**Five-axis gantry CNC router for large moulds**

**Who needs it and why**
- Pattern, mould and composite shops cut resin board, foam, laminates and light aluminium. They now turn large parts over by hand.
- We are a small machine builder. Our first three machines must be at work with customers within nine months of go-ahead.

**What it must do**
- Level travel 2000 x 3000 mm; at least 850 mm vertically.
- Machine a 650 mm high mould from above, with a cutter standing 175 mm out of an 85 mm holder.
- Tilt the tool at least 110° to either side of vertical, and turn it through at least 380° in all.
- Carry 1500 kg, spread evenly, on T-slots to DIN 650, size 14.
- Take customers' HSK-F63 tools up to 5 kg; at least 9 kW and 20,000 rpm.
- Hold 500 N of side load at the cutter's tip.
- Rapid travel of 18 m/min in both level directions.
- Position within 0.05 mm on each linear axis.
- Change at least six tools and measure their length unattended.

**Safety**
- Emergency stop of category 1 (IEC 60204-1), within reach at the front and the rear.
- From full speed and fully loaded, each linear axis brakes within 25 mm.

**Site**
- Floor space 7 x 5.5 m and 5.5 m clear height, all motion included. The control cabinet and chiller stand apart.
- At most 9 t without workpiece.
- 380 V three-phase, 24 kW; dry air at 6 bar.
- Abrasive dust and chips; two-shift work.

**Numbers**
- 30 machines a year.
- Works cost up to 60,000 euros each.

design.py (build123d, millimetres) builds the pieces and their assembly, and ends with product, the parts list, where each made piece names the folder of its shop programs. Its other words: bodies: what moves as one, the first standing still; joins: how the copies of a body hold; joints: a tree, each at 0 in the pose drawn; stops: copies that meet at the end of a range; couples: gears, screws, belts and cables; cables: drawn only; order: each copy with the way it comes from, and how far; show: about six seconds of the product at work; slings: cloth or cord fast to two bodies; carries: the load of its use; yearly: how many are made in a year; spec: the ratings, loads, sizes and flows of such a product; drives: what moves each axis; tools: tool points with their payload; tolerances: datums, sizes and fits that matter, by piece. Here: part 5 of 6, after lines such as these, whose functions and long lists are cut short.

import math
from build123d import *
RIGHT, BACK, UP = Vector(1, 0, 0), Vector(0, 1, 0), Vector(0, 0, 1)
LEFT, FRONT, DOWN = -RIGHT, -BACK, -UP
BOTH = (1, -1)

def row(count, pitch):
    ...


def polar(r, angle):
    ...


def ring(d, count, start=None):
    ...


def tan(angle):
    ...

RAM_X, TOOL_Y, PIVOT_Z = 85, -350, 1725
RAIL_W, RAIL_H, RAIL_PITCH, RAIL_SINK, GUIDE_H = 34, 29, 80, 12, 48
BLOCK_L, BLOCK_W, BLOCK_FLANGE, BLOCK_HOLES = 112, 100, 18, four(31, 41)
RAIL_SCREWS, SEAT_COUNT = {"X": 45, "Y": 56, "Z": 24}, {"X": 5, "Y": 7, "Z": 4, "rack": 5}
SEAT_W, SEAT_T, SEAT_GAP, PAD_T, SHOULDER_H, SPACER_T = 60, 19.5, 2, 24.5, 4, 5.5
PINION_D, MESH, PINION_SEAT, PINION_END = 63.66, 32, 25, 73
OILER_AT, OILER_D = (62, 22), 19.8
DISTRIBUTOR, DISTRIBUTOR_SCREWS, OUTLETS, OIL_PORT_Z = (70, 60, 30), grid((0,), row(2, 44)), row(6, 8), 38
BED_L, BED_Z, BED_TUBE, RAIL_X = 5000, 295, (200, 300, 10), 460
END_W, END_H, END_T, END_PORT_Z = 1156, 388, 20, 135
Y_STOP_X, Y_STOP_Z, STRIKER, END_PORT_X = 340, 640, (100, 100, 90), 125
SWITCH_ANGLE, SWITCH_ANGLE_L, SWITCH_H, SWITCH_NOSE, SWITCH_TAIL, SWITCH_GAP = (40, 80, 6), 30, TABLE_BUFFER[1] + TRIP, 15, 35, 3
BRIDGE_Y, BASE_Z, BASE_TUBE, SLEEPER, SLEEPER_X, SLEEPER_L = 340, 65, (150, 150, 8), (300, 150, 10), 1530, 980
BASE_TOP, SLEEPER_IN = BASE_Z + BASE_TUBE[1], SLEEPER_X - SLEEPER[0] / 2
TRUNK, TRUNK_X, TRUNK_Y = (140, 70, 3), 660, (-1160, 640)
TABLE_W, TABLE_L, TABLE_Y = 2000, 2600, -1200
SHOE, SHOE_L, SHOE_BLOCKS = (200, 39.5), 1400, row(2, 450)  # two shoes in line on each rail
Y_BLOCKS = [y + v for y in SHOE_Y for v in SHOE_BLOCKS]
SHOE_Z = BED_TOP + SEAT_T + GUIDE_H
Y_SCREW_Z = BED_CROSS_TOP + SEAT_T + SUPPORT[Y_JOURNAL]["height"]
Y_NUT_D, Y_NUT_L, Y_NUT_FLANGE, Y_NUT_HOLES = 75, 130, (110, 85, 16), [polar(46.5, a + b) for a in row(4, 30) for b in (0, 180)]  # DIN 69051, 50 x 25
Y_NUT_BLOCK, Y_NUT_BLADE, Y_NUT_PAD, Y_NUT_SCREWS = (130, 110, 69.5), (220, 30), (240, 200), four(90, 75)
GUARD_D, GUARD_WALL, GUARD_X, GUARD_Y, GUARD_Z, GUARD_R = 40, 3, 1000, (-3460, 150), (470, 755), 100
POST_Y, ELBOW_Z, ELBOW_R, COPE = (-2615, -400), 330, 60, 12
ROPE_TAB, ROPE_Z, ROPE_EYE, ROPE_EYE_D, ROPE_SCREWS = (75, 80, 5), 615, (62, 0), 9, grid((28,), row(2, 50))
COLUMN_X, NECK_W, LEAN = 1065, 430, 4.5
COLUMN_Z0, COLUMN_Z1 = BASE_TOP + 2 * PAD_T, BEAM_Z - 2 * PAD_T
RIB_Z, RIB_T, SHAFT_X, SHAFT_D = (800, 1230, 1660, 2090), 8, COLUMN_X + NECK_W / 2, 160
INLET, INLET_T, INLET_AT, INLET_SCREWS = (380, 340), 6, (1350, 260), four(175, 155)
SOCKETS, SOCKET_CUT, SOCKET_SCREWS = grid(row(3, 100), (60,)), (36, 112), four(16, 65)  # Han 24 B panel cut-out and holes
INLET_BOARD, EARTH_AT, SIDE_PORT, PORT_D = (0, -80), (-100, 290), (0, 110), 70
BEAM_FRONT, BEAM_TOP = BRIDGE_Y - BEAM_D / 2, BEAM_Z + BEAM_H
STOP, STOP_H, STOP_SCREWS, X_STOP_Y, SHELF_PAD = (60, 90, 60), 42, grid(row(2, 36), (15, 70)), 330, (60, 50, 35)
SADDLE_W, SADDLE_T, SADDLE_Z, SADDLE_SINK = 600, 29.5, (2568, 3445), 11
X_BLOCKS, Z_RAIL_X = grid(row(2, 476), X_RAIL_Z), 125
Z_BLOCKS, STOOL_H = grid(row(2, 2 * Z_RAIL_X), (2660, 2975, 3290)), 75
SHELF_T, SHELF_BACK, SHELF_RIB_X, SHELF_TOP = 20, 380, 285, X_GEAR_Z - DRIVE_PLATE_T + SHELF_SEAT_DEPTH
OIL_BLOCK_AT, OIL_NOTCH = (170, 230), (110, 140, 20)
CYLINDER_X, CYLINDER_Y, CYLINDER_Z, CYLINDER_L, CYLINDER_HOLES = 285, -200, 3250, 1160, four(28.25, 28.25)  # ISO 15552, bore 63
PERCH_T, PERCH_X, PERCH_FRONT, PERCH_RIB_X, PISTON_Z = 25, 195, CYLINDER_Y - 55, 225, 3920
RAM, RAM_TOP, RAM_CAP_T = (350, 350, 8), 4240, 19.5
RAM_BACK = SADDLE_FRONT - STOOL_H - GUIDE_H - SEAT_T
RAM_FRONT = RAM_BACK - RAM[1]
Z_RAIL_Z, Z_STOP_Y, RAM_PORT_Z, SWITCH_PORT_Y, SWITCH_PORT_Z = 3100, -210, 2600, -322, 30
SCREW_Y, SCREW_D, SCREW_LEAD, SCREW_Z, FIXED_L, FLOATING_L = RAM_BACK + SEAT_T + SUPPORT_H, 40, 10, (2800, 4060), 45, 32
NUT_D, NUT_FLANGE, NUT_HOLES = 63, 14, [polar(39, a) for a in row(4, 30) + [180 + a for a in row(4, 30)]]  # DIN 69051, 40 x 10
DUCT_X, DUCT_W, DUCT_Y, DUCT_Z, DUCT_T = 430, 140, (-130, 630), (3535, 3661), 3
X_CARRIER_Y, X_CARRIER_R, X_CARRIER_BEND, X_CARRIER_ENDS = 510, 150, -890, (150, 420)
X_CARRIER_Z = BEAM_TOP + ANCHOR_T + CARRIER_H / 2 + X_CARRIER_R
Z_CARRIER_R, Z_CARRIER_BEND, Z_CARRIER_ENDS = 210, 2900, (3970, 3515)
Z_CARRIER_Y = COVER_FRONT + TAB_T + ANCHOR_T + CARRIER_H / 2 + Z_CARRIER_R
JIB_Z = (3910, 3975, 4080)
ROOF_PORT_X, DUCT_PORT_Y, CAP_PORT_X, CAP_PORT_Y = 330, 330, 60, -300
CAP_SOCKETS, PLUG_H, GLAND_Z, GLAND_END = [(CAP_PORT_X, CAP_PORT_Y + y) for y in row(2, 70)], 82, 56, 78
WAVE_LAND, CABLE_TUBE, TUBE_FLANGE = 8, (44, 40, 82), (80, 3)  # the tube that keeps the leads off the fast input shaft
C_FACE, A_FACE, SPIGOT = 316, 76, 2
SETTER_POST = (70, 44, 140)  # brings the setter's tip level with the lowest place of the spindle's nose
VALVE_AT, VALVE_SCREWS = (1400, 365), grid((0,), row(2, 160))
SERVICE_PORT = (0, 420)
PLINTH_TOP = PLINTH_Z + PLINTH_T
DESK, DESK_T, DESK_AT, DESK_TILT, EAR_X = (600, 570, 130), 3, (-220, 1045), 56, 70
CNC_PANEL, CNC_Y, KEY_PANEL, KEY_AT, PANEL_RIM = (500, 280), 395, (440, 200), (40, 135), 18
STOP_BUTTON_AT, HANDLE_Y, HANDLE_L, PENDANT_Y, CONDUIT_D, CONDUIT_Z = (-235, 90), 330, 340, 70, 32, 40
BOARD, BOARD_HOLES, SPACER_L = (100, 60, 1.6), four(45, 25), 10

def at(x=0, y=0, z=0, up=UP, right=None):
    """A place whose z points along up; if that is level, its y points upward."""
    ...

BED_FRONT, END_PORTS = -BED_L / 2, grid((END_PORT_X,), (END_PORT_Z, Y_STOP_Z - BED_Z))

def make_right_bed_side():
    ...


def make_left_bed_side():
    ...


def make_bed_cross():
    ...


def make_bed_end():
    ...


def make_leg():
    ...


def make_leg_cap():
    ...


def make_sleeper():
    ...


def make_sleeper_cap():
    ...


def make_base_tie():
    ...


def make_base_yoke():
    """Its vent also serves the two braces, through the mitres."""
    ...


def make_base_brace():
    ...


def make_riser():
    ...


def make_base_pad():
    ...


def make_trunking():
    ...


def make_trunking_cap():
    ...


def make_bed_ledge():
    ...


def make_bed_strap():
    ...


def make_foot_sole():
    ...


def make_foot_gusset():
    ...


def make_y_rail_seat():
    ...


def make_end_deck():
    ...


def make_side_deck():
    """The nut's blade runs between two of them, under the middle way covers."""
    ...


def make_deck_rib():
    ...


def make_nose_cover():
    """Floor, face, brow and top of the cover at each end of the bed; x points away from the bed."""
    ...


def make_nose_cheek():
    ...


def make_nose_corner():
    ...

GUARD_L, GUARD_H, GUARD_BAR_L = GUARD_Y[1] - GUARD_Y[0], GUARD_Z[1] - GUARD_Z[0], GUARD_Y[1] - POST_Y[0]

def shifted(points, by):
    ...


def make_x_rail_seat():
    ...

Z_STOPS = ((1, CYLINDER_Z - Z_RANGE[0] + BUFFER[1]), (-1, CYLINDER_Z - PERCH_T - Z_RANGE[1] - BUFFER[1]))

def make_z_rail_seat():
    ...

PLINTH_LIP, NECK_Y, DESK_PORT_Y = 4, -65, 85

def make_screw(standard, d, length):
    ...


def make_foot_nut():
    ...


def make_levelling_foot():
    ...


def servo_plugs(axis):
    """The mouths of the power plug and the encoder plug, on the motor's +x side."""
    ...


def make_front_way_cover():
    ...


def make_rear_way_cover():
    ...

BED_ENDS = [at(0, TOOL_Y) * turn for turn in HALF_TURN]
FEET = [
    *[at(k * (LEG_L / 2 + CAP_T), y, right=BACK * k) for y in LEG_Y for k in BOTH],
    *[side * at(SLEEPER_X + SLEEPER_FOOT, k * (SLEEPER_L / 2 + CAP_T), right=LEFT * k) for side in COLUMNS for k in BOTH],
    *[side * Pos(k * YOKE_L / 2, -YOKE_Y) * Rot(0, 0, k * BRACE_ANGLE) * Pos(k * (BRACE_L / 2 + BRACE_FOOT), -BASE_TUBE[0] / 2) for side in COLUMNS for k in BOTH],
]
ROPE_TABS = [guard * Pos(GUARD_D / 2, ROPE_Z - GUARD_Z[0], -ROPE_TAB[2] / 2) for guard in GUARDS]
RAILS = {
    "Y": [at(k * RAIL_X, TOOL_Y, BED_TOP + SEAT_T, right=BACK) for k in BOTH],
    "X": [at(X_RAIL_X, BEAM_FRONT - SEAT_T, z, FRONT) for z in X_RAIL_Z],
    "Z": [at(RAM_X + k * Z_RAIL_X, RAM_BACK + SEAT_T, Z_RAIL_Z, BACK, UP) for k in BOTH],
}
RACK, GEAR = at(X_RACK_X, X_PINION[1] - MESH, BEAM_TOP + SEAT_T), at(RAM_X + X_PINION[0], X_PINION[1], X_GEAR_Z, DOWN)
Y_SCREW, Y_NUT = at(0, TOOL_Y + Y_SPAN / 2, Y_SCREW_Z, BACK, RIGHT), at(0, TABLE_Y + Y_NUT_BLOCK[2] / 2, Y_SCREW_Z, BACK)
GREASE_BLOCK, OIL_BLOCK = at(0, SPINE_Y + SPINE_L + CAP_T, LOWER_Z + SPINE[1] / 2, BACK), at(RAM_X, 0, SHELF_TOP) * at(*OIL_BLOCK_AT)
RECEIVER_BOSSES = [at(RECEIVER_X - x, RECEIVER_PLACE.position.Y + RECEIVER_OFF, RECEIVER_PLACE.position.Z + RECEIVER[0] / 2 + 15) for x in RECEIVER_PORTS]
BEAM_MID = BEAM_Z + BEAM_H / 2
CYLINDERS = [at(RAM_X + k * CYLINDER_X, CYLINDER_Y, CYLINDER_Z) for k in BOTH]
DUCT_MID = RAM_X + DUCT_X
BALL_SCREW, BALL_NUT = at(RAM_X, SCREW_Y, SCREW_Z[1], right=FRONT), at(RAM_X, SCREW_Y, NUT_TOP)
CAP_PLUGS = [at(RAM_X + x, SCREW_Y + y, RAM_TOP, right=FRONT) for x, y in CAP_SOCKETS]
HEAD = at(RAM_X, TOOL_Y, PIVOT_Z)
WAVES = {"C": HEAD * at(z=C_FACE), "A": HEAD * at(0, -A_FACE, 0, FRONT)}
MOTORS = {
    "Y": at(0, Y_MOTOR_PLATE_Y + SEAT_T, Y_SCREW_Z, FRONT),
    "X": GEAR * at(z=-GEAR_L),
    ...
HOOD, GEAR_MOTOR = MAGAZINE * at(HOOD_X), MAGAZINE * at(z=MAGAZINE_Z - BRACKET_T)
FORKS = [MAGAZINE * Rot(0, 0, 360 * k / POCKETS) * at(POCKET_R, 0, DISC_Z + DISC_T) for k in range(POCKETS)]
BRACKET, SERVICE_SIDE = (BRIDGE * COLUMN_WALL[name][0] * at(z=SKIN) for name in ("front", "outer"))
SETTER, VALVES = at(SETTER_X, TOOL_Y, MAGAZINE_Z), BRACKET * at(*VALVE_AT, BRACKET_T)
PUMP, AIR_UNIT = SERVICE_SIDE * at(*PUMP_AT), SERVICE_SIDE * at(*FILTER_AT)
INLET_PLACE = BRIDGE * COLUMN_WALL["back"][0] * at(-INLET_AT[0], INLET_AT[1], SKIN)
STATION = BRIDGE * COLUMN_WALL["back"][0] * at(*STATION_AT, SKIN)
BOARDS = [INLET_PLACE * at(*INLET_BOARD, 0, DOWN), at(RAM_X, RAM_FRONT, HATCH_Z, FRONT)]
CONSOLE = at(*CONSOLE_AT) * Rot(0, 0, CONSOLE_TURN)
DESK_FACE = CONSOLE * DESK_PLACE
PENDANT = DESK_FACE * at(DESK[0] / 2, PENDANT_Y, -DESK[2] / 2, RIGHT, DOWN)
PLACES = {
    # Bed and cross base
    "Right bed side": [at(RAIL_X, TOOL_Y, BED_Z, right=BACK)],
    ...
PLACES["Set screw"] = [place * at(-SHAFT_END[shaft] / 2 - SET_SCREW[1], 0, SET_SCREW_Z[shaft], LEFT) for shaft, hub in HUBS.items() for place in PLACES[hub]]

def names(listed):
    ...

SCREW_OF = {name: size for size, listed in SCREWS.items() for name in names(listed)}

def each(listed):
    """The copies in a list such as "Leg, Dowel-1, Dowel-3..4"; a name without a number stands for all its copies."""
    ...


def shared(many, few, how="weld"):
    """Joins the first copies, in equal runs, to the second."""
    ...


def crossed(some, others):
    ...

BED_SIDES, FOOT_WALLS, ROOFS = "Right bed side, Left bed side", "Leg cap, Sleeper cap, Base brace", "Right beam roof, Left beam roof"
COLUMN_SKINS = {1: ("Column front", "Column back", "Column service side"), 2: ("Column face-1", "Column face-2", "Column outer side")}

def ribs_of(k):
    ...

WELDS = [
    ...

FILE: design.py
    *shared("Diaphragm-4..7, Beam end-1, Diaphragm-1..4, Beam end-2", "Beam floor"), *shared("Diaphragm-4..7, Beam end-1, Diaphragm-1..4, Beam end-2", ROOFS),
    *shared("Diaphragm-4..7, Beam end-1, Diaphragm-1..4, Beam end-2", "Beam web-1..2"),
    *shared("Beam web", "Beam floor, Beam floor"), *shared("Beam web", f"{ROOFS}, {ROOFS}"), *shared("Beam pad", "Beam floor"),
    *shared("Beam floor-1, Right beam roof, Beam web-1, Beam web-3", "Beam floor-2, Left beam roof, Beam web-2, Beam web-4"),
    *crossed("X rail seat-3..5, X rail seat-8..10", "Beam web-1"), *crossed("X rail seat-1..3, X rail seat-6..8", "Beam web-2"), *shared("Receiver pad", "Beam web-3"),
    *crossed("Rack seat-3..5, Carrier tray", "Right beam roof"), *crossed("Rack seat-1..3, Carrier tray", "Left beam roof"), *shared("Switch bracket", f"Bed end, {ROOFS}, Ram tube, Ram tube"),
    *crossed("Saddle shelf, Shelf rib, Cylinder perch, Perch rib", "Saddle plate"), *crossed("Shelf pad, Shelf rib, Duct post", "Saddle shelf"), *shared("Perch rib", "Cylinder perch"),
    *crossed("Duct post, Duct, Z anchor tab", "Duct floor"), *crossed("Duct cap, X anchor tab", "Duct"),
    *crossed("Ram flange, Ram cap, Z rail seat, Upper screw pad, Lower screw pad", "Ram tube"),
    *crossed("Ram cover side, Carrier jib", "Ram cover"), *crossed("Jib rib", "Carrier jib, Ram cover side-1"),
    *crossed("Magazine platform, Platform rib, Setter shelf, Setter rib", "Magazine bracket"), *crossed("Platform rib", "Magazine platform"), *shared("Setter rib, Setter post", "Setter shelf"),
    *shared("Magazine hoop", "Magazine tray, Magazine hood"), *crossed("Hood stay", "Magazine platform, Hood arm"), *shared("Magazine tray", "Magazine platform"), *shared("Hood apron", "Magazine hood"),
    *crossed("Plinth side, Plinth back, Lower pedestal front, Lower pedestal back, Lower pedestal side", "Plinth floor"), *crossed("Plinth side", "Plinth top, Plinth back"),
    *crossed("Lower pedestal front, Lower pedestal back, Pedestal waist", "Lower pedestal side"),
    *crossed("Upper pedestal front, Upper pedestal back, Pedestal waist, Pedestal cap", "Upper pedestal side"),
    *crossed("Desk ear", "Pedestal cap, Desk back"), *shared("Desk shell", "Desk back"), *shared("Weld nut", "Desk back, Desk shell, Desk shell, Ram cover"),
]
FITS = [
    # The bridge's dowel holes are drilled and reamed through both plates, once it is bolted up and squared to the table.
    *shared("Dowel", "Base pad, Beam pad", "press"), *shared("Tube plug", "Guard bar-1, Guard rail-1, Guard bar-2, Guard rail-2", "press"),
    # Grommets hold by a lip behind the wall
    *shared("Cable bush", "Column inner side-1, Column service side, Pedestal cap, Pedestal waist, Duct floor", "press"),
    *shared("Grommet-1..4", "Bed end", "press"), *shared("Grommet-5..7", "Ram tube", "press"), *shared("Window trim", "Right beam roof", "press"),
    *shared("Conduit grommet, Rope bush", "Trunking cap, Plinth back, Rope tab", "press"),
    # These hubs are keyed, and go on warm.
    *shared("Pinion, Coupling, Y coupling", "X reducer output, Ball screw, Y ball screw", "press"),
    # Bearing seats are k5, pins are m6 (diamond pins p6) in reamed holes, and the key lies in a P9 keyway.
    *shared("Fixed ring, Floating ring", "Ball screw", "press"), *shared("Inner ring, Hub pin, Axle key", "Magazine axle", "press"), *shared("Hub pin", "Magazine hub", "press"),
    *shared("Y support ring", "Y ball screw", "press"), *shared("Adapter diamond pin, Head dowel, Arm diamond pin", "Head adapter, C housing", "press"),
    *shared("Spindle dowel, Spindle diamond pin", "Spindle mount", "press"),
    # The spindle's drawbar pulls the HSK taper tight, and collets grip the cutters
    *shared("Holder-1, Cutter, Spare cutter", "Spindle shaft, Holder-1, Holder-3", "press"),
    *shared("Holder-2..3", "Tool fork-6, Tool fork-8", "snap"),
    *shared("Plaque, Screen, Pendant magnet", "Arm shell, Control panel, Pendant", "glue"), *shared("Pendant magnet", "Desk back", "magnet"),
    *shared("Anchor-2..3", "X carrier, Z carrier", "snap"),
    # The end folds of each bellows hold by glued-on hook-and-loop tape, and peel off for service
    *shared("Right bellows, Left bellows", "Bellows frame", "glue"), *shared("Right bellows, Left bellows", "Beam cover", "glue"),
    *shared("Front way cover, Rear way cover", "Bed end", "glue"), *shared("Front way cover, Rear way cover", "Table shoe-1, Table shoe-3, Cover tab-1, Table shoe-2, Table shoe-4, Cover tab-2", "glue"),
]

# ================ Order of assembly ================


def put(listed, way=UP, travel=500):
    """One step; its copies don't touch each other, or are one bought unit."""
    return [{"put": each(listed), "from": list(way), "travel": travel}]


def steered(listed, *moves):
    """One step whose way has several straight moves, given from its place outward."""
    return [{"put": each(listed), "path": [list(move) for move in moves]}]


def singly(listed, way=UP, travel=500):
    return [step for copy in each(listed) for step in put(copy, way, travel)]


def place_of(copy):
    name, _, number = copy.rpartition("-")
    return PLACES[name][int(number) - 1]


def axis_of(copy):
    return Plane(place_of(copy)).z_dir


def axially(listed, travel=None):
    """Each copy comes in along its own axis, a screw by its length."""
    steps = []
    for entry in names(listed):
        ways = {}
        for copy in each(entry):
            ways.setdefault(tuple(round(v, 6) + 0.0 for v in axis_of(copy)), []).append(copy)
        steps += [{"put": same, "from": list(way), "travel": travel or SCREW_OF[entry.partition("-")[0]][2] + 30} for way, same in ways.items()]
    return steps


def group(name, steps, way=UP, travel=1000, seated=None):
    """Built aside and then put in; seated is a last short move onto its place."""
    moves = {"path": [list(-seated), list(way * travel)]} if seated else {"from": list(way), "travel": travel}
    return [{"group": name, "steps": steps}, {"put": [f"@{name}"], **moves}]


def slid_on(axis):
    """Guide blocks go on over the start of their rail, the furthest first."""
    rail = Plane(RAILS[axis][0])
    runs = {copy: (place_of(copy).position - rail.origin).dot(rail.x_dir) + RAIL_SCREWS[axis] * RAIL_PITCH / 2 + BLOCK_L for copy in each(f"{axis} block")}
    return [step for copy in sorted(runs, key=runs.get, reverse=True) for step in steered(copy, rail.x_dir * -runs[copy], rail.z_dir * 400)]


def column_steps(k):
    front, back, outer = COLUMN_SKINS[k]
    side, pair = BOTH[k - 1], f"{2 * k - 1}..{2 * k}"
    return [
        *put(f"Column foot-{k}"), *put(f"Column inner side-{k}"), *put(ribs_of(k), RIGHT * side, 800), *put(outer, RIGHT * side), *put(front, FRONT * side), *put(back, BACK * side),
        *put(f"Column head-{k}"), *put(f"Inner knee-{pair}", LEFT * side), *put(f"Outer knee-{pair}", RIGHT * side),
        *put(f"Knee strip-{2 * k - 1}", LEFT * side), *put(f"Knee strip-{2 * k}", RIGHT * side),
    ]


def guard_steps(k):
    pair = f"{2 * k - 1}..{2 * k}"
    return [*put(f"Guard rail-{k}"), *put(f"Rope tab-{k}, Guard bar-{k}", RIGHT), *singly(f"Guard strut-{pair}", BACK, GUARD_L), *put(f"Guard elbow-{pair}", DOWN), *put(f"Guard flange-{pair}", LEFT * BOTH[k - 1])]


X_DRIVE_STEPS = [
    *put("Drive plate"), *put("X reducer case, X reducer output, X reducer input"), *axially("Reducer screw"), *put("Pinion", DOWN), *put("Rack oiler", DOWN),
    *put("X servo, X rotor"), *axially("X servo screw"), *axially("Set screw-2", 200),
]
Y_DRIVE_STEPS = [
    *group("Y screw", [
        *put("Y ball screw, Y ball nut"), *group("nut carrier", singly("Y nut block, Y nut blade, Y nut flange"), FRONT, 1200), *axially("Y ball nut screw"),
        *put("Y support-1, Y support ring-1", BACK), *put("Y support-2, Y support ring-2", FRONT), *axially("Y locknut, Y coupling", 200),
    ]),
    *axially("Y support screw"), *steered("Y servo, Y rotor", BACK * 80, UP * 600), *steered("Y servo screw", BACK * 290, UP * 600), *axially("Set screw-1", 40),
]
BED_STEPS = [
    *put("Base tie"), *put("Sleeper, Base yoke"), *put("Base brace"), *put("Sleeper cap"), *put("Riser, Leg"), *put("Leg cap"), *put("Foot gusset"), *put("Foot sole", DOWN),
    *put("Base pad"), *put(BED_SIDES), *put("Bed cross"), *put("Trunking"), *put("Bed end, Y rail seat, Bed ledge"),
    *put("Y screw pad, Y motor plate, Deck rib"), *put("Bed strap, Switch bracket-1..2"),
    *axially("Trunking cap, Conduit grommet-1", 80),
    *put("Levelling foot", DOWN), *[step for copy, foot in zip(each("Foot nut"), FEET) for step in steered(copy, UP * 80, Plane(foot).y_dir * -160, Plane(foot).y_dir * -300 + UP * 900)],
    *put("Y rail"), *axially("Y rail screw"), *slid_on("Y"), *Y_DRIVE_STEPS,
    *steered("Side deck-1..2", UP * 8, BACK * 1050, UP * 500), *put("Side deck-3..4"),
    *steered("End deck-1", UP * 15, BACK * 85, UP * 500), *steered("End deck-2", UP * 15, FRONT * 85, UP * 500),
    *axially("Deck screw"), *put("Y nut spacer"),
    *[step for copy in each("Limit switch-1..2, Table buffer") for step in steered(copy, axis_of(copy) * 45, UP * 500)], *axially("Grommet-1..4", 80),
]
TABLE_STEPS = [
    *put("Table apron"), *put("Table runner, Table sill, Table spine"), *put("Table shoe, Y nut pad, Cover tab, Striker", DOWN), *put("Grease pad", BACK),
    *put("Table end, Table joist"), *put("Table side"),
    *put("Table lug", LEFT), *put("Grease distributor", BACK), *axially("Distributor screw-1..2"),
]
BEAM_STEPS = [
    *singly("Beam floor"), *put("Diaphragm, Beam end"), *singly("Beam web-1..2", FRONT), *singly(ROOFS), *singly("Beam web-3..4", BACK),
    *put("Beam pad", DOWN), *put("X rail seat", FRONT), *put("Receiver pad", BACK), *put("Rack seat, Carrier tray, Switch bracket-3..4"), *put("Window trim"),
]
RAM_STEPS = [
    *put("Ram tube"), *put("Ram flange", DOWN), *put("Ram cap"), *put("Switch bracket-5..6", LEFT), *axially("Grommet-5..7", 200),
    *put("Z rail seat, Upper screw pad, Lower screw pad", BACK), *put("Z rail", BACK), *axially("Z rail screw"),
    *group("ball screw", [
        *put("Ball screw, Ball nut"), *put("Nut block", DOWN), *axially("Ball nut screw"), *put("Floating support, Floating ring", DOWN),
        *put("Fixed support, Fixed ring"), *put("Locknut"), *put("Coupling"),
    ], BACK),
    *axially("Support screw"), *put("Z servo, Z rotor"), *axially("Z servo screw"), *axially("Set screw-3", 200), *put("Cap socket"), *axially("Cap socket screw"), *put("Cap plug"),
    *axially("Cap plug screw", 120),
]
SADDLE_STEPS = [
    *put("Saddle plate"), *put("Saddle shelf", BACK), *put("Shelf pad", DOWN), *put("Shelf rib, Duct post"), *put("Cylinder perch", FRONT), *put("Perch rib", FRONT),
    *put("Duct floor"), *put("Z anchor tab", FRONT), *put("Duct"), *put("Duct cap, X anchor tab"), *axially("Cable bush-5", 1200),
    *put("Oil distributor"), *axially("Distributor screw-3..4"), *put("Duct lid"), *axially("Duct lid screw"),
    *put("Block stool", FRONT), *put("Z block", FRONT), *axially("Z block screw"),
    *group("ram", RAM_STEPS, UP, 1800), *steered("Nut spacer", UP * 250, LEFT * 900), *axially("Nut block screw"),
]
C_STEPS = [
    *put("Head adapter"), *put("Head dowel-1, Adapter diamond pin"), *put("Wave case-1, Wave output-1, Wave generator-1"), *axially("Wave case screw-1..8"), *put("Wave pulley-1"),
    *axially("Set screw-6", 100), *put("Pillar"),
    *group("C motor", [*put("C motor plate"), *put("C servo, C rotor"), *axially("C servo screw"), *put("C motor pulley", DOWN), *axially("Set screw-4", 100)]),
    {"put": each("C belt"), "in_place": "threaded"}, *axially("Pillar screw"), *singly("Cable tube-1, C housing", DOWN), *axially("C housing screw", 110),
]
A_STEPS = [
    *put("Head dowel-2, Arm diamond pin", FRONT), *put("Arm", FRONT), *axially("Arm screw"),
    *put("Wave case-2, Wave output-2, Wave generator-2", FRONT), *axially("Wave case screw-9..16"), *put("Wave pulley-2", FRONT), *axially("Set screw-7", 100),
    *group("A motor", [*put("A motor plate"), *put("A servo, A rotor", BACK), *axially("A servo screw"), *put("A motor pulley", FRONT), *axially("Set screw-5", 100)], FRONT),
    {"put": each("A belt"), "in_place": "threaded"}, *axially("A plate screw"), *singly("Arm shell, Plaque", FRONT), *axially("Shell screw"), *put("Housing lid", BACK), *axially("Lid screw"),
    *put("Cable tube-2", BACK), *group("pinned mount", [*put("Spindle mount"), *put("Spindle dowel, Spindle diamond pin", BACK)], BACK, 500), *axially("Mount screw"),
    *put("Spindle, Spindle shaft, Spindle plug", BACK), *axially("Spindle screw", 160), *put("Nozzle", -axis_of("Spindle-1")),
]
MAGAZINE_STEPS = [
    *group("magazine bracket", [
        *put("Magazine bracket"), *put("Magazine platform, Setter shelf", FRONT), *put("Platform rib, Setter rib", FRONT), *singly("Setter post, Hood stay, Magazine tray, Magazine hoop-1, Hood arm", UP, 700),
    ], FRONT),
    *axially("Bracket screw"), *put("Tool setter"), *axially("Setter screw"), *put("Valve island", FRONT), *axially("Valve screw"),
    *group("carousel", [
        *put("Magazine axle"), *put("Outer ring-2, Inner ring-2"), *put("Magazine hub"), *put("Hub pin", RIGHT),
        *put("Mast", DOWN), *put("Outer ring-1, Inner ring-1", DOWN), *put("Axle key", RIGHT), *put("Tool disc"), *axially("Hub screw"), *put("Tool fork"), *put("Fork clamp"), *axially("Fork screw"),
        *put("Holder-2", Plane(FORKS[5]).x_dir), *group("spare tool", [*put("Holder-3"), *put("Spare cutter", DOWN)], Plane(FORKS[7]).x_dir, 500),
    ], Vector(-1, -2).normalized(), 1000, DOWN * 100),
    *put("Gear motor, Gear motor output", DOWN, 200), *axially("Mast screw"),
    *group("magazine hood", [*put("Magazine hood"), *put("Magazine hoop-2, Hood apron", DOWN)]), *axially("Hood screw"),
]
CONSOLE_STEPS = [
    *put("Plinth floor"), *axially("Lower pedestal front, Lower pedestal back", 200), *put("Lower pedestal side"), *put("Plinth side"), *put("Plinth back"), *put("Plinth top"),
    *singly("Pedestal waist, Cable bush-4"), *put("Upper pedestal side"), *singly("Upper pedestal front, Upper pedestal back", UP, 700), *put("Pedestal cap"), *put("Desk ear"),
    *singly("Desk back, Weld nut-1..4", axis_of("Screen-1")),
    *group("desk shell", [*put("Desk shell"), *axially("Weld nut-5..12", 300)], axis_of("Screen-1")), *steered("Cable bush-3", UP * 12, BACK * 400),
    *axially("Conduit grommet-2", 80), *put("Console foot", DOWN), *put("Stop button", axis_of("Screen-1")),
    *steered("Button nut", axis_of("Button nut-1") * 50, Plane(DESK_FACE).x_dir * 200, axis_of("Screen-1") * 300),
    *put("Control panel, Screen", axis_of("Screen-1")), *axially("Machine panel, Handle, Pendant magnet, Pendant", 150), *axially("Panel screw, Handle screw"),
]
ORDER = [
    *BED_STEPS,
    *group("table", TABLE_STEPS), *axially("Y block screw, Y nut pad screw"), *singly("Table top"), *axially("Table top screw"),
    *group("right column", column_steps(1)), *group("left column", column_steps(2)), *axially("Dowel-1..4", 70), *axially("Foot bolt"),
    *group("beam", BEAM_STEPS), *steered("Dowel-5..8, Head bolt", DOWN * 500, FRONT * 900),
    *put("X rail", FRONT), *axially("X rail screw"), *slid_on("X"), *put("Rack"), *axially("Rack screw"),
    *put("Receiver", BACK), *axially("Receiver screw"), *put("Balance valve"),
    *group("saddle", SADDLE_STEPS, FRONT, 1000, DOWN * 40 + BACK * 10), *axially("X block screw"),
    *group("X drive", X_DRIVE_STEPS), *put("Washer"), *axially("Drive plate screw"),
    *axially("End stop", 200), *axially("Stop screw"), *axially("Limit switch-3..6, Buffer", 80),
    *steered("Bellows frame-1", RIGHT * 300, FRONT * 900), *steered("Bellows frame-2", LEFT * 300, FRONT * 900),
    *axially("Bellows frame screw"), *put("Right bellows, Left bellows", FRONT), *put("Saddle wing-1", RIGHT), *put("Saddle wing-2", LEFT), *axially("Wing screw"),
    *put("Rod lug", DOWN), *axially("Lug screw"), *put("Cylinder-1, Piston rod-1", UP, 2400), *put("Cylinder-2, Piston rod-2", UP, 2400), *axially("Cylinder screw"), *axially("Rod nut", 60),
    *group("head", C_STEPS + A_STEPS, DOWN, 400), *axially("Adapter screw"), *steered("Service lid", LEFT * 20, FRONT * 900), *axially("Service lid screw"),
    *axially("Spacer-5..8, Sensor board-2", 60), *axially("Board screw-5..8"),
    *group("ram cover", [*put("Ram cover"), *put("Ram cover side, Weld nut-13..16", BACK), *put("Carrier jib", RIGHT), *put("Jib rib")], FRONT), *axially("Ram cover screw"),
    *put("Hatch", FRONT), *axially("Hatch screw"),
    *axially("Anchor", 80), *axially("Anchor screw"), *put("X carrier", LEFT, 3000), *put("Z carrier", DOWN, 1500),
    *MAGAZINE_STEPS,
    *steered("Cable bush-1", LEFT * 60, BACK * 2500), *axially("Cable bush-2, Oil pump, Air unit", 300), *axially("Service screw"),
    *group("inlet", [*put("Inlet plate"), *axially("Socket, Spacer-1..4, Sensor board-1", 80), *axially("Socket screw, Board screw-1..4")], BACK), *axially("Inlet screw"),
    *axially("Earth lug", 2000), *axially("Earth washer", 2000), *axially("Earth screw"), *put("Stop station, Station button", BACK), *axially("Station screw"),
    *put("Beam cover"), *axially("Beam cover screw"), {"put": each("Front way cover, Rear way cover"), "in_place": "opened"},
    *group("front nose", [*put("Nose cover-1"), *put("Nose cheek-1..2"), *put("Nose corner-1..2", DOWN)], FRONT),
    *group("rear nose", [*put("Nose cover-2"), *put("Nose cheek-3..4"), *put("Nose corner-3..4", DOWN)], BACK), *axially("Nose screw"),
    *group("right guard", guard_steps(1), FRONT, 4000, LEFT * 40 + DOWN * 10), *group("left guard", guard_steps(2), FRONT, 4000, RIGHT * 40), *axially("Guard screw"),
    *axially("Tube plug, Rope bush, Rope switch", 80), *axially("Rope switch screw"),
    *group("console", CONSOLE_STEPS),
    *group("set tool", singly("Holder-1, Cutter", -axis_of("Spindle-1")), -axis_of("Spindle-1"), 500),
]

# ================ Cables and hoses ================


def route(body, *points, r=None, place=Location()):
    """Corners of a cable's way, each with the body that holds it and its bend radius."""
    return [(body, (place * Pos(*point)).position, r) for point in points]


def lane(corners, across, u, v=0):
    """A way beside a bundle's middle: u along across, which follows the bends."""
    runs = [(b[1] - a[1]).normalized() for a, b in zip(corners, corners[1:])]
    off, beside = across * u + runs[0].cross(across) * v, []
    for (body, point, r), before, after in zip(corners, runs[:1] + runs, runs + runs[-1:]):
        mitre, inward = before + after, after - before * before.dot(after)
        slip = off.dot(mitre) / before.dot(mitre)
        beside.append((body, point + off - before * slip, r - off.dot(inward.normalized()) if inward.length > 1e-6 else r))
        off -= mitre * slip
    return beside


def cable(d, corners, finish="black rubber"):
    """Straight runs and round bends through the corners."""
    runs = [(b[1] - a[1]).normalized() for a, b in zip(corners, corners[1:])]
    through = [(*corners[0][:2], runs[0])]
    for (body, point, r), before, after in zip(corners[1:], runs, runs[1:]):
        r, half = r or 3.3 * d, before.get_angle(after) / 2
        crown = [(point + (after - before).normalized() * r * (1 / math.cos(math.radians(half)) - 1), (before + after).normalized())] if half > 50 else []
        for spot, heading in ((point - before * r * tan(half), before), *crown, (point + after * r * tan(half), after)):
            if (spot - through[-1][1]).length > 1:
                through.append((body, spot, heading))
    through.append((*corners[-1][:2], runs[-1]))
    return {"d": d, "finish": finish, "through": [[body, [round(v, 2) for v in spot], [round(v, 4) for v in heading]] for body, spot, heading in through]}


def socket(k, pin):
    """Leaves a contact of an inlet socket, into the right column."""
    x, y = SOCKETS[k][0] + 8 * BOTH[pin % 2], SOCKETS[k][1] + 42 - 14 * (pin // 2)
    return route("frame", (x, y, INLET_T - 20), (x, y, -110), place=INLET_PLACE)


def board_plug(k, channel=None):
    """Leaves a sensor board's trunk plug, or the plug of one channel."""
    x, y = (0, 22) if channel is None else (row(4, 18)[channel], -20)
    return route(("frame", "ram")[k], (x, y, SPACER_L + BOARD[2]), (x, y, (90, 36)[k]), place=BOARDS[k])


def motor_plug(axis, k, body, lead=80):
    x, y, z = servo_plugs(axis)[k]
    return route(body, (x + lead, y, z), (x, y, z), place=MOTORS[axis])


def side_port(k):
    """Through the column's inner side and down between the base ties."""
    u, v = ring(PORT_D - 24, 7)[k]
    y, z = BRIDGE_Y + u, COLUMN_Z0 + SIDE_PORT[1] + v
    return route("frame", (COLUMN_X + 120, y, z), (900 - v, y, z), (900 - v, y, 150 + v))


def service_port(k):
    u, v = shifted(ring(PORT_D - 24, 10), SERVICE_PORT)[k]
    return route("frame", (u, v, -90), (u, v, 30 + 9 * k), place=SERVICE_SIDE)


def valve(k):
    """From the service port round the bracket's top edge to the valve island."""
    y = row(5, 28)[k]
    return service_port(k) + route("frame", (1690 + 12 * k, 520, -50), (1690 + 12 * k, 520, 50), (1690 + 12 * k, VALVE_AT[1] - y, 50), (VALVE_AT[0] + 28, VALVE_AT[1] - y, 50), place=BRACKET)


def switch_tail(k, body):
    return route(body, (0, 0, -SWITCH_TAIL - 14), (0, 0, -SWITCH_TAIL), place=PLACES["Limit switch"][k])


X_RUNS, Z_RUNS = (X_CARRIER_Z - X_CARRIER_R, X_CARRIER_Z + X_CARRIER_R), (Z_CARRIER_Y + Z_CARRIER_R, Z_CARRIER_Y - Z_CARRIER_R)
BUNDLE = [
    *route("frame", (SHAFT_X, BRIDGE_Y, 720), (SHAFT_X, BRIDGE_Y, BEAM_MID), r=200),
    *route("frame", (ROOF_PORT_X, BRIDGE_Y, BEAM_MID), (ROOF_PORT_X, X_CARRIER_Y, BEAM_MID), (ROOF_PORT_X, X_CARRIER_Y, X_RUNS[0]), r=80),
    *route("saddle", *[(X_CARRIER_BEND - X_CARRIER_R, X_CARRIER_Y, z) for z in X_RUNS], r=X_CARRIER_R),
    *route("saddle", (DUCT_MID, X_CARRIER_Y, X_RUNS[1]), r=75),
    *route("saddle", (DUCT_MID, Z_RUNS[0], X_RUNS[1]), r=60),
    *route("saddle", *[(DUCT_MID, y, Z_CARRIER_BEND - Z_CARRIER_R) for y in Z_RUNS], r=Z_CARRIER_R),
    *route("ram", (DUCT_MID, Z_RUNS[1], JIB_Z[2] + 40), r=50),
    *route("ram", (DUCT_MID, SCREW_Y + CAP_PORT_Y, JIB_Z[2] + 40), r=75),
    *route("ram", (330, 0, JIB_Z[2] + 40), (230, 0, RAM_TOP + GLAND_Z), r=50, place=at(RAM_X, SCREW_Y + CAP_PORT_Y)),
]
ROOF_CORNER, DUCT_CORNER, JIB_CORNER = 4, 8, 14
# Down the C tube, past the A motor, through the arm's window, in a slack S under the shell, and along the A tube to the spindle's plug.
SLACK_Y, SLACK_LOOP = -179, ((-45, 256), (-45, 180), (58, 180), (58, 105), (-60, 105), (-60, 25), (0, 0))
HEAD_BUNDLE = [
    *route("ram", (0, 0, 800), (0, 0, 450), r=36, place=HEAD),
    *route("arm", (0, 0, 292), (-45, -40, 256), *[(x, SLACK_Y, z) for x, z in SLACK_LOOP], r=36, place=HEAD),
    *route("spindle", (0, TUBE_FLANGE[1] + 1 - A_FACE, 0), r=36, place=HEAD),
]
CORE_WAYS, RING_WAYS, THERMISTOR_WAY = ring(7.2, 4), ring(22, 8, 0), polar(13.5, 67.5)
HARNESS_TIE, HARNESS_R = RAM_TOP - 90, 35
POWER, SIGNAL, AIR, COOLANT = "black rubber", "#1d2b22 rubber", "#1c2a4a plastic", "#23303a plastic"


def strand(k):
    """Way k of the sixteen through column, beam, both carriers and ram."""
    return lane(BUNDLE, RIGHT, row(8, 11)[k % 8], (9, -5)[k // 8])


def duct_drop(k, spot):
    """A strand that leaves the duct through its floor."""
    u, v = ring(36, 4)[spot]
    corners = strand(k)[:DUCT_CORNER]
    return corners + route("saddle", (DUCT_MID + u, DUCT_PORT_Y + v, corners[-1][1].Z), (DUCT_MID + u, DUCT_PORT_Y + v, DUCT_Z[0] - 55 - u))


def head_lead(way):
    return lane(HEAD_BUNDLE, BACK, *way)


def cap_entry(k, plug, spot):
    """A strand that ends in a plug on the ram's cap."""
    u, v = ring(19, 5)[spot]
    return strand(k)[:JIB_CORNER] + route("ram", (u, GLAND_END + 90, GLAND_Z + v), (u, GLAND_END, GLAND_Z + v), place=CAP_PLUGS[plug])


def cap_pin(plug, pin, aside=0):
    """Leaves a contact of a socket on the ram's cap, into the ram."""
    return route("ram", *[(aside, row(8, 12)[pin], z) for z in (-20, -150)], place=CAP_PLUGS[plug])


def a_motor_lead(k):
    tube, plug = head_lead(RING_WAYS[3 + 4 * k])[:3], motor_plug("A", k, "arm", 50)
    x, y, z = plug[0][1]
    return cap_pin(k, 6) + tube[:2] + route("arm", (*tuple(tube[1][1])[:2], z + 38), (x, y, z + 38), (x, y, z), r=19) + plug[1:]


def y_switch_lead(k):
    port = side_port(2 + k)
    (_, y, z), low = port[-1][1], BED_Z + END_PORT_Z
    loop = route("frame", (0, -70, low), (0, -70, Y_STOP_Z), (0, SWITCH_H, Y_STOP_Z), place=BED_ENDS[k] * at(END_PORT_X, BED_FRONT))
    return board_plug(0, k) + port + route("frame", (BOTH[k] * END_PORT_X, y, z), (BOTH[k] * END_PORT_X, y, low)) + loop + switch_tail(k, "frame")[1:]


def x_switch_lead(k):
    tail, x, run = switch_tail(k, "frame"), ROOF_PORT_X + 10 * k, SHELF_BACK + 45
    end, y, _ = tail[0][1]
    roof = route("frame", *[(*point, BEAM_TOP + 6) for point in ((x, X_CARRIER_Y), (x, run), (end - math.copysign(80, end), run), (end - math.copysign(40, end), y), (end, y))])
    return board_plug(0, k) + lane(BUNDLE, RIGHT, 0, 10 * k)[:ROOF_CORNER] + roof + tail


def outlet(body, place, side, k, reach):
    """Leaves a distributor sideways."""
    return route(body, *[(side * x, OUTLETS[k], DISTRIBUTOR[2] / 2) for x in (DISTRIBUTOR[0] / 2, reach)], place=place)


def grease_run(side, k):
    """Forward beside the spine, and down to the height of the Y blocks' ports."""
    start = outlet("table", GREASE_BLOCK, -side, k, 140 - 6 * k)
    x, _, z = start[-1][1]
    return start + route("table", (x, TABLE_Y + SHOE_L / 2, z), (x, TABLE_Y + SHOE_L / 2, SHOE_Z - GUIDE_H + OIL_PORT_Z))


def y_block_line(side, k):
    run, y = grease_run(side, k), TABLE_Y + Y_BLOCKS[-1 - k] + BLOCK_L / 2
    x, _, z = run[-1][1]
    return run + route("table", (x, y + 30, z), (side * RAIL_X, y + 30, z), (side * RAIL_X, y, z))


def y_nut_line():
    run, y = grease_run(1, 4), TABLE_Y + Y_NUT_PAD[0] / 2 + 20
    x, _, z = run[-1][1]
    return run + route("table", (x, y, z), (20, y, z), (20, y, Y_SCREW_Z + 72)) + route("table", (-20, 72, 8), (-20, Y_NUT_FLANGE[1] / 2, 8), place=Y_NUT)


def oil_run(side, k, y):
    """Forward over the saddle's shelf."""
    start = outlet("saddle", OIL_BLOCK, side, k, 50 + 5 * k)
    x, _, z = start[-1][1]
    return start + route("saddle", (x, y, z))


def x_block_line(k):
    """Through the shelf's notch and down behind the saddle."""
    (x, z), y, drop = X_BLOCKS[k], BEAM_FRONT - SEAT_T - OIL_PORT_Z, sum(OIL_NOTCH[:2]) / 2 + row(4, 6)[k]
    run = oil_run(BOTH[k % 2], k // 2, 130)
    level = run[-1][1].Z
    return run + route("saddle", (drop, 70, level), (drop, y, level), (drop, y, z), (x - math.copysign(BLOCK_L / 2, x), y, z), place=at(RAM_X))


def over_saddle(side, k, x, y):
    """Over the saddle's top edge, to a lane on its front."""
    run, top = oil_run(side, k, 45), SADDLE_Z[1] + 15
    start = run[-1][1].X
    return run + route("saddle", (start, 45, top), (start, y, top), (RAM_X + x, y, top))


def z_block_line(k):
    (x, z), y, port = Z_BLOCKS[k], -20 - 6 * (k % 3), RAM_BACK + SEAT_T + OIL_PORT_Z
    aside = math.copysign(PERCH_X - 8, x)
    return over_saddle(BOTH[k // 3], 2 + k % 3, aside, y) + route("saddle", (aside, y, z + 85), (x, port, z + 85), (x, port, z + BLOCK_L / 2), place=at(RAM_X))


def z_nut_line():
    return over_saddle(1, 5, 20, -14) + route("saddle", (20, -14 - SCREW_Y, NUT_FLANGE / 2), (20, 35, NUT_FLANGE / 2), place=BALL_NUT)


def to_balance_valve(k, z):
    """Up the column, out of the beam's roof and over its back edge."""
    run = lane(BUNDLE, RIGHT, 44 + 8 * k, -22)[: ROOF_CORNER + 1]
    (x, _, top), (end, y, foot) = run[-1][1], RECEIVER_BOSSES[0].position
    return run + route("frame", (x, y, top), (end - 130, y, top), (end - 130, y, foot + z), (end - 65, y, foot + z))


def balance_hose():
    """From the receiver into the X carrier."""
    run, (x, y, z) = duct_drop(4, 2), RECEIVER_BOSSES[1].position
    _, lane_y, top = run[ROOF_CORNER][1]
    return route("frame", (x, y, z), (x, y, top), (x, lane_y, top)) + run[ROOF_CORNER + 1 :]


def ram_port(k, plug):
    """From inside the ram to a plug of its sensor board."""
    u, v = ring(15, 5, 162)[-k]
    return route("ram", (RAM_X + u, RAM_FRONT + 50, RAM_PORT_Z + v), (RAM_X + u, plug[1][1].Y, RAM_PORT_Z + v)) + plug[::-1]


def clamp_sensor_lead(k, way):
    """From the sensor board up the ram to a tie under the cap, and down with the head's harness."""
    port = ram_port(k + 1, board_plug(1, k))[::-1]
    x, y, _ = port[-1][1]
    return port + route("ram", *[(x - HARNESS_R, y + n * HARNESS_R, HARNESS_TIE) for n in (0, 2.2)], r=HARNESS_R) + head_lead(RING_WAYS[way])


def z_switch_lead(k):
    side, z = Z_STOPS[k]
    flank = route("ram", *[(RAM_X - RAM[0] / 2 + x, SWITCH_PORT_Y, z + side * SWITCH_PORT_Z) for x in (-STOP_H, 40)])
    return switch_tail(4 + k, "ram")[::-1] + flank + ram_port(k, board_plug(1, k))


def y_motor_lead(k):
    port, plug = side_port(k), motor_plug("Y", k, "frame", 80 + 38 * k)
    (_, y, z), level = port[-1][1], plug[0][1].Z
    x, behind = 135 - 14 * k, MOTORS["Y"].position.Y
    return port + route("frame", (x, y, z), (x, y, level), (x, behind + 10, level), (plug[0][1].X, behind + 90, level)) + plug


def cylinder_port(k, aside=0):
    return route("saddle", (aside, 240, 225), (aside, 110, 225), (aside, 110, 20), (aside, 37.5, 20), place=CYLINDERS[k])


# The control cabinet, with main switch, fuses and motor protection, stands apart and plugs into the three sockets on the right column.
# Leads are tied to the carriers' clips and end in two plugs on the ram's cap, where the head's harness begins: it comes off with the head.
# That harness hangs free for 2.2 m, which takes the twist of C, 100 degrees a metre. In the head it is a round bundle of thin, loose leads, the spindle's
#   power as four single cores and its thermistor as a screened pair; it is tied only at the C tube's mouth and the spindle's plug, and 0.75 m with a slack loop takes the twist of A, 180 degrees a metre.
# Rails: 3 x 380 V, 40 A, to the drives; 24 V, 10 A, to brakes, valves, pump, sensors and console; air at 6 bar; coolant from the chiller.
# Socket 1, from the drives, each cable with earth and screen; the brakes have relay outputs, 24 V 1 A, and a pair in their motor's cable:
#   Y, 40 A peak, 4 x 4 mm2; X and Z, 17 A peak, 4 x 1.5; C, A and magazine, 8 A peak, 4 x 0.75; spindle inverter, 22 A, 4 x 4 and a pair for its thermistor.
# Socket 2: an encoder cable to each drive; the trunks of both sensor boards,
#   which bring the six limit switches and the spindle's two clamp sensors to the controller's inputs; the counterbalance's pressure switch.
# Socket 3: coolant out and back; the outputs for valves and oil pump; the setter's probe input; the console's bus and supply.
#   Both stop buttons and the rope switch lie in series on two channels of the safety relay. The stop is of category 1 (IEC 60204-1): the drives brake at
#   peak current into their resistors, the loaded table from 20 m/min in 0.09 s and 15 mm, and the spindle in 3 s; then delayed contacts drop the contactor and the
#   brakes of Z, C and A. If the supply fails, each drive's dynamic brake shorts its motor.
CABLES = [
    *[cable(d, socket(k, 0) + y_motor_lead(k), finish) for k, (d, finish) in enumerate(((12, POWER), (7, SIGNAL)))],

    *[cable(d, socket(k, 1) + duct_drop(2 + k, k) + route("saddle", (200 + 20 * k, DUCT_PORT_Y, DUCT_Z[0] - 55)) + motor_plug("X", k, "saddle", 120 + 40 * k), finish) for k, (d, finish) in enumerate(((10, POWER), (7, SIGNAL)))],
    *[cable(d, socket(k, 2) + strand(k)[:JIB_CORNER] + motor_plug("Z", k, "ram"), finish) for k, (d, finish) in enumerate(((10, POWER), (7, SIGNAL)))],
    *[cable(d, lead, finish) for k, (d, finish) in enumerate(((7, POWER), (6, SIGNAL))) for lead in (socket(k, 3) + cap_entry(6 + k, k, 0), cap_pin(k, 7) + motor_plug("C", k, "ram", 60 + 25 * k))],
    *[cable(d, lead, finish) for k, (d, finish) in enumerate(((6, POWER), (5, SIGNAL))) for lead in (socket(k, 4) + cap_entry(14 + k, k, 1), a_motor_lead(k))],
    *[cable(d, socket(k, 5) + service_port(5 + k) + route("frame", (110, 560, 80), (110, 75, -140 - 60 * k), (0, 75, -140 - 60 * k), (0, 31, -140 - 60 * k), place=GEAR_MOTOR), finish) for k, (d, finish) in enumerate(((7, POWER), (6, SIGNAL)))],
    # Spindle: power, thermistor, clamp sensors, coolant; air for seal and nozzle from one valve, and for the drawbar from another
    cable(12, socket(0, 6) + cap_entry(11, 0, 2)),
    *[cable(5, cap_pin(0, k) + head_lead(way), POWER if k else "#8fae22 plastic") for k, way in enumerate(CORE_WAYS)],
    cable(4, cap_pin(0, 0, -10) + head_lead(THERMISTOR_WAY), SIGNAL),
    *[cable(4, clamp_sensor_lead(k, way), SIGNAL) for k, way in ((2, 1), (3, 5))],
    *[cable(8, lead, COOLANT) for k in (0, 1) for lead in (socket(2, k) + cap_entry(12 - 2 * k, 0, 3 + k), cap_pin(0, 4 + k) + head_lead(RING_WAYS[4 * k]))],
    *[cable(6, lead, AIR) for k in (0, 1) for lead in (valve(3 * k)[::-1] + cap_entry(13 - 4 * k, 1, 3 + k), cap_pin(1, 4 + k) + head_lead(RING_WAYS[2 + 4 * k]))],
    # Sensors
    cable(5, socket(1, 7) + cap_entry(8, 1, 2), SIGNAL),
    cable(5, cap_pin(1, 0) + ram_port(2, board_plug(1)), SIGNAL),
    cable(4, socket(1, 9) + to_balance_valve(1, 45), SIGNAL),
    cable(5, socket(1, 8) + board_plug(0)[::-1], SIGNAL),
    *[cable(4, lead(k)) for lead, ends in ((y_switch_lead, (0, 1)), (x_switch_lead, (2, 3)), (z_switch_lead, (0, 1))) for k in ends],
    cable(12, route("frame", (0, 20, 30), (0, 130, 30), place=SETTER * at(z=SETTER_POST[2])) + route("frame", (230, 130, 30), (370, 130, -290), (700, 95, -150), (690, 480, -20), r=90, place=SETTER) + service_port(7)[::-1] + socket(2, 2)[::-1], "grey plastic"),
    # Air. The cylinders breathe into a receiver of their own, behind a check valve: 5.5 bar with the ram up and 6.1 with it down, about three quarters of its weight.
    cable(14, route("frame", (0, -120, 38), (0, -150, 38), (-30, -290, 90), (-240, -506, 70), r=140, place=AIR_UNIT)),
    cable(12, route("frame", (0, 70, 38), (0, 240, 38), place=AIR_UNIT) + valve(4)[2:], AIR),
    cable(6, socket(2, 3) + valve(2)),
    cable(8, route("frame", (25, 0, 38), (75, 0, 38), (75, 120, 38), place=AIR_UNIT) + service_port(1)[::-1] + to_balance_valve(0, 26), AIR),
    cable(12, balance_hose() + route("saddle", (RAM_X + CYLINDER_X, DUCT_PORT_Y, DUCT_Z[0] - 55)) + cylinder_port(0, 15), AIR),
    cable(12, cylinder_port(0, -15)[::-1] + cylinder_port(1), AIR),
    # The pump meters oil to the rack, the X and Z blocks and the Z nut; one nipple under the table's rear edge greases the Y blocks and the Y nut.
    cable(6, socket(2, 4) + service_port(8) + route("frame", (-30, 80, 50), (-30, -1, 50), place=PUMP)),
    cable(4, [
        *route("frame", (20, -1, 50), (20, 100, 50), place=PUMP), *service_port(4)[::-1], *duct_drop(5, 3),
        *route("saddle", (0, 0, 90), (0, 0, DISTRIBUTOR[2] + 14), place=OIL_BLOCK),
    ], "white plastic"),
    *[cable(4, line, "white plastic") for line in (
        outlet("saddle", OIL_BLOCK, -1, 5, 80) + route("saddle", (OILER_AT[0] + 70, OILER_AT[1], -35), (*OILER_AT, -35), (*OILER_AT, 0), place=GEAR),
        *map(x_block_line, range(len(X_BLOCKS))), *map(z_block_line, range(len(Z_BLOCKS))), z_nut_line(),
        *[y_block_line(side, k) for side in BOTH for k in range(len(Y_BLOCKS))], y_nut_line(),
    )],
    # Protective earth: the frame has its own screw; saddle, ram and head are earthed through their motors' cables.
    cable(7, route("frame", *[(EARTH_AT[0], y, z) for y, z in ((118, 22), (195, 22), (230, 5), (EARTH_AT[1] - 34, 5))], place=INLET_PLACE), "#8fae22 plastic"),
    # Rear stop button, console and stop rope
    cable(6, socket(2, 7) + route("frame", (SHAFT_X, BRIDGE_Y + 90, 720), (SHAFT_X, BRIDGE_Y + 90, STATION.position.Z)) + route("frame", (0, 0, -60), (0, 0, 0), place=STATION)),
    cable(CONDUIT_D, [
        *route("frame", (0, NECK_Y, 1170), (0, NECK_Y, 880), (0, 85, 420), (0, 85, PLINTH_TOP + CONDUIT_Z), (0, 380, PLINTH_TOP + CONDUIT_Z), (60, 520, CONDUIT_D / 2), place=CONSOLE),
        *route("frame", *[(x, y, CONDUIT_D / 2) for x, y in ((-1300, -2050), (-1150, -1750), (-600, -1850), (TRUNK_X, -1850))], r=250),
        *route("frame", (TRUNK_X, -1500, CONDUIT_D / 2), (TRUNK_X, -1300, BASE_TOP + TRUNK[1] / 2), (TRUNK_X, TRUNK_Y[0] + 100, BASE_TOP + TRUNK[1] / 2)),
    ], "grey plastic"),
    cable(14, socket(2, 5) + side_port(4)[:2] + route("frame", *[(x, y, BASE_TOP + TRUNK[1] / 2) for x, y in ((860, 720), (TRUNK_X, 720), (TRUNK_X, TRUNK_Y[0] + 100))])),
    cable(10, [
        *route("frame", (0, -70, 20), (0, -130, 20), place=PENDANT), *route("frame", (150, 20, 170), (150, 120, 170), (135, 40, 900), r=40, place=CONSOLE),
        *route("frame", (32, DESK_PORT_Y, -DESK[2] - 130), (32, DESK_PORT_Y, -45), place=DESK_FACE),
    ]),
    cable(5, route("frame", (*STOP_BUTTON_AT, -45), (*STOP_BUTTON_AT, -85), (-120, STOP_BUTTON_AT[1], -85), (-120, STOP_BUTTON_AT[1], -45), place=DESK_FACE)),
    cable(8, route("frame", (150, KEY_AT[1], -45), (150, KEY_AT[1], -110), (150, CNC_Y, -110), (150, CNC_Y, -70), place=DESK_FACE)),
    cable(6, socket(2, 6) + side_port(5)[:2] + route("frame", (GUARD_X - 24, GUARD_Y[1], GUARD_Z[0]), (GUARD_X - 24, GUARD_Y[0] + 260, GUARD_Z[0]), (GUARD_X - 24, GUARD_Y[0] + 220, ROPE_Z - 60)) + route("frame", (120, -10, 28), (46, -10, 28), place=ROPE_TABS[0])),
    cable(2, route("frame", (46, 0, 25), (*ROPE_EYE, 25), place=ROPE_TABS[0]) + route("frame", (*ROPE_EYE, -22), place=ROPE_TABS[1]) + route("frame", (-GUARD_X - 22, POST_Y[1], ROPE_Z)), "#8a4a48 plastic"),
]

# ================ Bodies, joints and drives ================

BODIES = {
    "frame": [],
    "table": each("""Y block, Y block screw, Table shoe, Table runner, Table sill, Table apron, Table spine, Table side, Table end, Table joist, Table lug, Striker, Table top,
        Table top screw, Y ball nut, Y ball nut screw, Y nut block, Y nut blade, Y nut flange, Y nut spacer, Y nut pad, Y nut pad screw, Cover tab, Grease pad,
        Grease distributor, Distributor screw-1..2"""),
    "saddle": each("""X block, X block screw, Z block, Z block screw, Saddle plate, Saddle shelf, Shelf pad, Shelf rib, Cylinder perch, Perch rib, Block stool, Nut block, Nut block screw,
        Ball nut, Ball nut screw, Saddle wing, Wing screw, Bellows frame, Bellows frame screw, Cylinder, Cylinder screw, Duct post, Duct floor, Duct, Duct cap, X anchor tab,
        Z anchor tab, Anchor-2..3, Anchor screw-3..6, Cable bush-5, X carrier, Z carrier, Drive plate, Washer, Drive plate screw, X reducer case, Reducer screw, X servo, X servo screw,
        Rack oiler, Oil distributor, Distributor screw-3..4, Nut spacer, Duct lid, Duct lid screw"""),
    "ram": each("""Ram tube, Ram flange, Ram cap, Z rail seat, Z rail, Z rail screw, Upper screw pad, Lower screw pad, Fixed support, Floating support, Support screw, Z servo,
        Z servo screw, Rod lug, Lug screw, Piston rod, Rod nut, Ram cover, Ram cover side, Ram cover screw, Hatch, Hatch screw, Carrier jib, Jib rib, Anchor-4, Anchor screw-7..8,
        End stop-3..4, Stop screw-9..16, Buffer-3..4, Switch bracket-5..6, Limit switch-5..6, Grommet-5..7, Weld nut-13..16, Service lid, Service lid screw,
        Cap socket, Cap socket screw, Cap plug, Cap plug screw, Head dowel-1, Adapter diamond pin,
        Spacer-5..8, Sensor board-2, Board screw-5..8, Head adapter, Adapter screw, Wave case-1,
        Wave case screw-1..8, Pillar, C motor plate, Pillar screw, C servo, C servo screw, C belt"""),
    "arm": each("""Wave output-1, C housing, C housing screw, Housing lid, Lid screw, Arm, Arm screw, Wave case-2, Wave case screw-9..16, A motor plate, A plate screw, A servo,
        A servo screw, A belt, Arm shell, Shell screw, Plaque, Cable tube-1, Head dowel-2, Arm diamond pin"""),
    "spindle": each("Wave output-2, Spindle mount, Mount screw, Spindle, Spindle screw, Nozzle, Cable tube-2, Spindle dowel, Spindle diamond pin, Spindle plug"),
    "tool": each("Spindle shaft, Holder-1, Cutter"),
    "carousel": each("Magazine axle, Axle key, Inner ring, Gear motor output, Magazine hub, Hub pin, Tool disc, Hub screw, Tool fork, Fork clamp, Fork screw, Holder-2..3, Spare cutter"),
    "Y screw": each("Y ball screw, Y support ring, Y locknut, Y coupling, Set screw-1, Y rotor"),
    "X pinion": each("Pinion, X reducer output"),
    "X rotor": each("X rotor, X reducer input, Set screw-2"),
    "Z screw": each("Ball screw, Fixed ring, Floating ring, Locknut, Coupling, Set screw-3, Z rotor"),
    **{f"{axis} input": each(f"Wave generator-{k}, Wave pulley-{k}, Set screw-{k + 5}") for k, axis in enumerate(WAVES, 1)},
    **{f"{axis} rotor": each(f"{axis} rotor, {axis} motor pulley, Set screw-{k}") for k, axis in enumerate(WAVES, 4)},
}


def hinge(name, carrier_body, place, moves=None, **more):
    return {"name": name, "type": "hinge", "on": carrier_body, "moves": moves or name, "at": list(place.position), "axis": list(Plane(place).z_dir), **more}


def slide(name, carrier_body, moves, way, ends, **more):
    return {"name": name, "type": "slide", "on": carrier_body, "moves": moves, "at": list(PLACES[f"{name} block"][0].position), "axis": list(way), "range": list(ends), **more}


def geared(follows, drive, ratio, between):
    return {"follows": follows, "drive": drive, "ratio": ratio, "between": each(between), "unit": True}


def drive(joint, by, rated, peak, speed, brake=False):
    return {"joint": joint, "by": each(by), "rated": rated, "peak": peak, "speed": speed, "brake": brake}


def copies(name, piece=None):
    piece = piece or make_screw(*SCREW_OF[name])
    return [place * piece for place in PLACES[name]]


PINION_TURN = 360 / (math.pi * PINION_D)

if __name__ == "__main__":
    assembly = Compound(children=[
        *copies("Right bed side", make_right_bed_side()),  # Right bed side
        *copies("Left bed side", make_left_bed_side()),  # Left bed side
        *copies("Bed cross", make_bed_cross()),  # Bed cross
        *copies("Bed end", make_bed_end()),  # Bed end
        *copies("Leg", make_leg()),  # Leg
        *copies("Leg cap", make_leg_cap()),  # Leg cap
        *copies("Sleeper", make_sleeper()),  # Sleeper
        *copies("Sleeper cap", make_sleeper_cap()),  # Sleeper cap
        *copies("Base tie", make_base_tie()),  # Base tie
        *copies("Base yoke", make_base_yoke()),  # Base yoke
        *copies("Base brace", make_base_brace()),  # Base brace
        *copies("Riser", make_riser()),  # Riser
        *copies("Base pad", make_base_pad()),  # Base pad
        *copies("Trunking", make_trunking()),  # Trunking
        *copies("Trunking cap", make_trunking_cap()),  # Trunking cap
        *copies("Bed ledge", make_bed_ledge()),  # Bed ledge
        *copies("Bed strap", make_bed_strap()),  # Bed strap
        *copies("Foot sole", make_foot_sole()),  # Foot sole
        *copies("Foot gusset", make_foot_gusset()),  # Foot gusset
        *copies("Levelling foot", make_levelling_foot()),  # Levelling foot
        *copies("Foot nut", make_foot_nut()),  # Foot nut
        *copies("Deck rib", make_deck_rib()),  # Deck rib
        *copies("End deck", make_end_deck()),  # End deck
        *copies("Side deck", make_side_deck()),  # Side deck
        *copies("Deck screw"),  # Deck screw
        *copies("Nose cover", make_nose_cover()),  # Nose cover
        *copies("Nose cheek", make_nose_cheek()),  # Nose cheek
        *copies("Nose corner", make_nose_corner()),  # Nose corner
        *copies("Nose screw"),  # Nose screw
        *copies("Front way cover", make_front_way_cover()),  # Front way cover
        *copies("Rear way cover", make_rear_way_cover()),  # Rear way cover
        *copies("Y rail seat", make_y_rail_seat()),  # Y rail seat
        *copies("X rail seat", make_x_rail_seat()),  # X rail seat
        *copies("Z rail seat", make_z_rail_seat()),  # Z rail seat
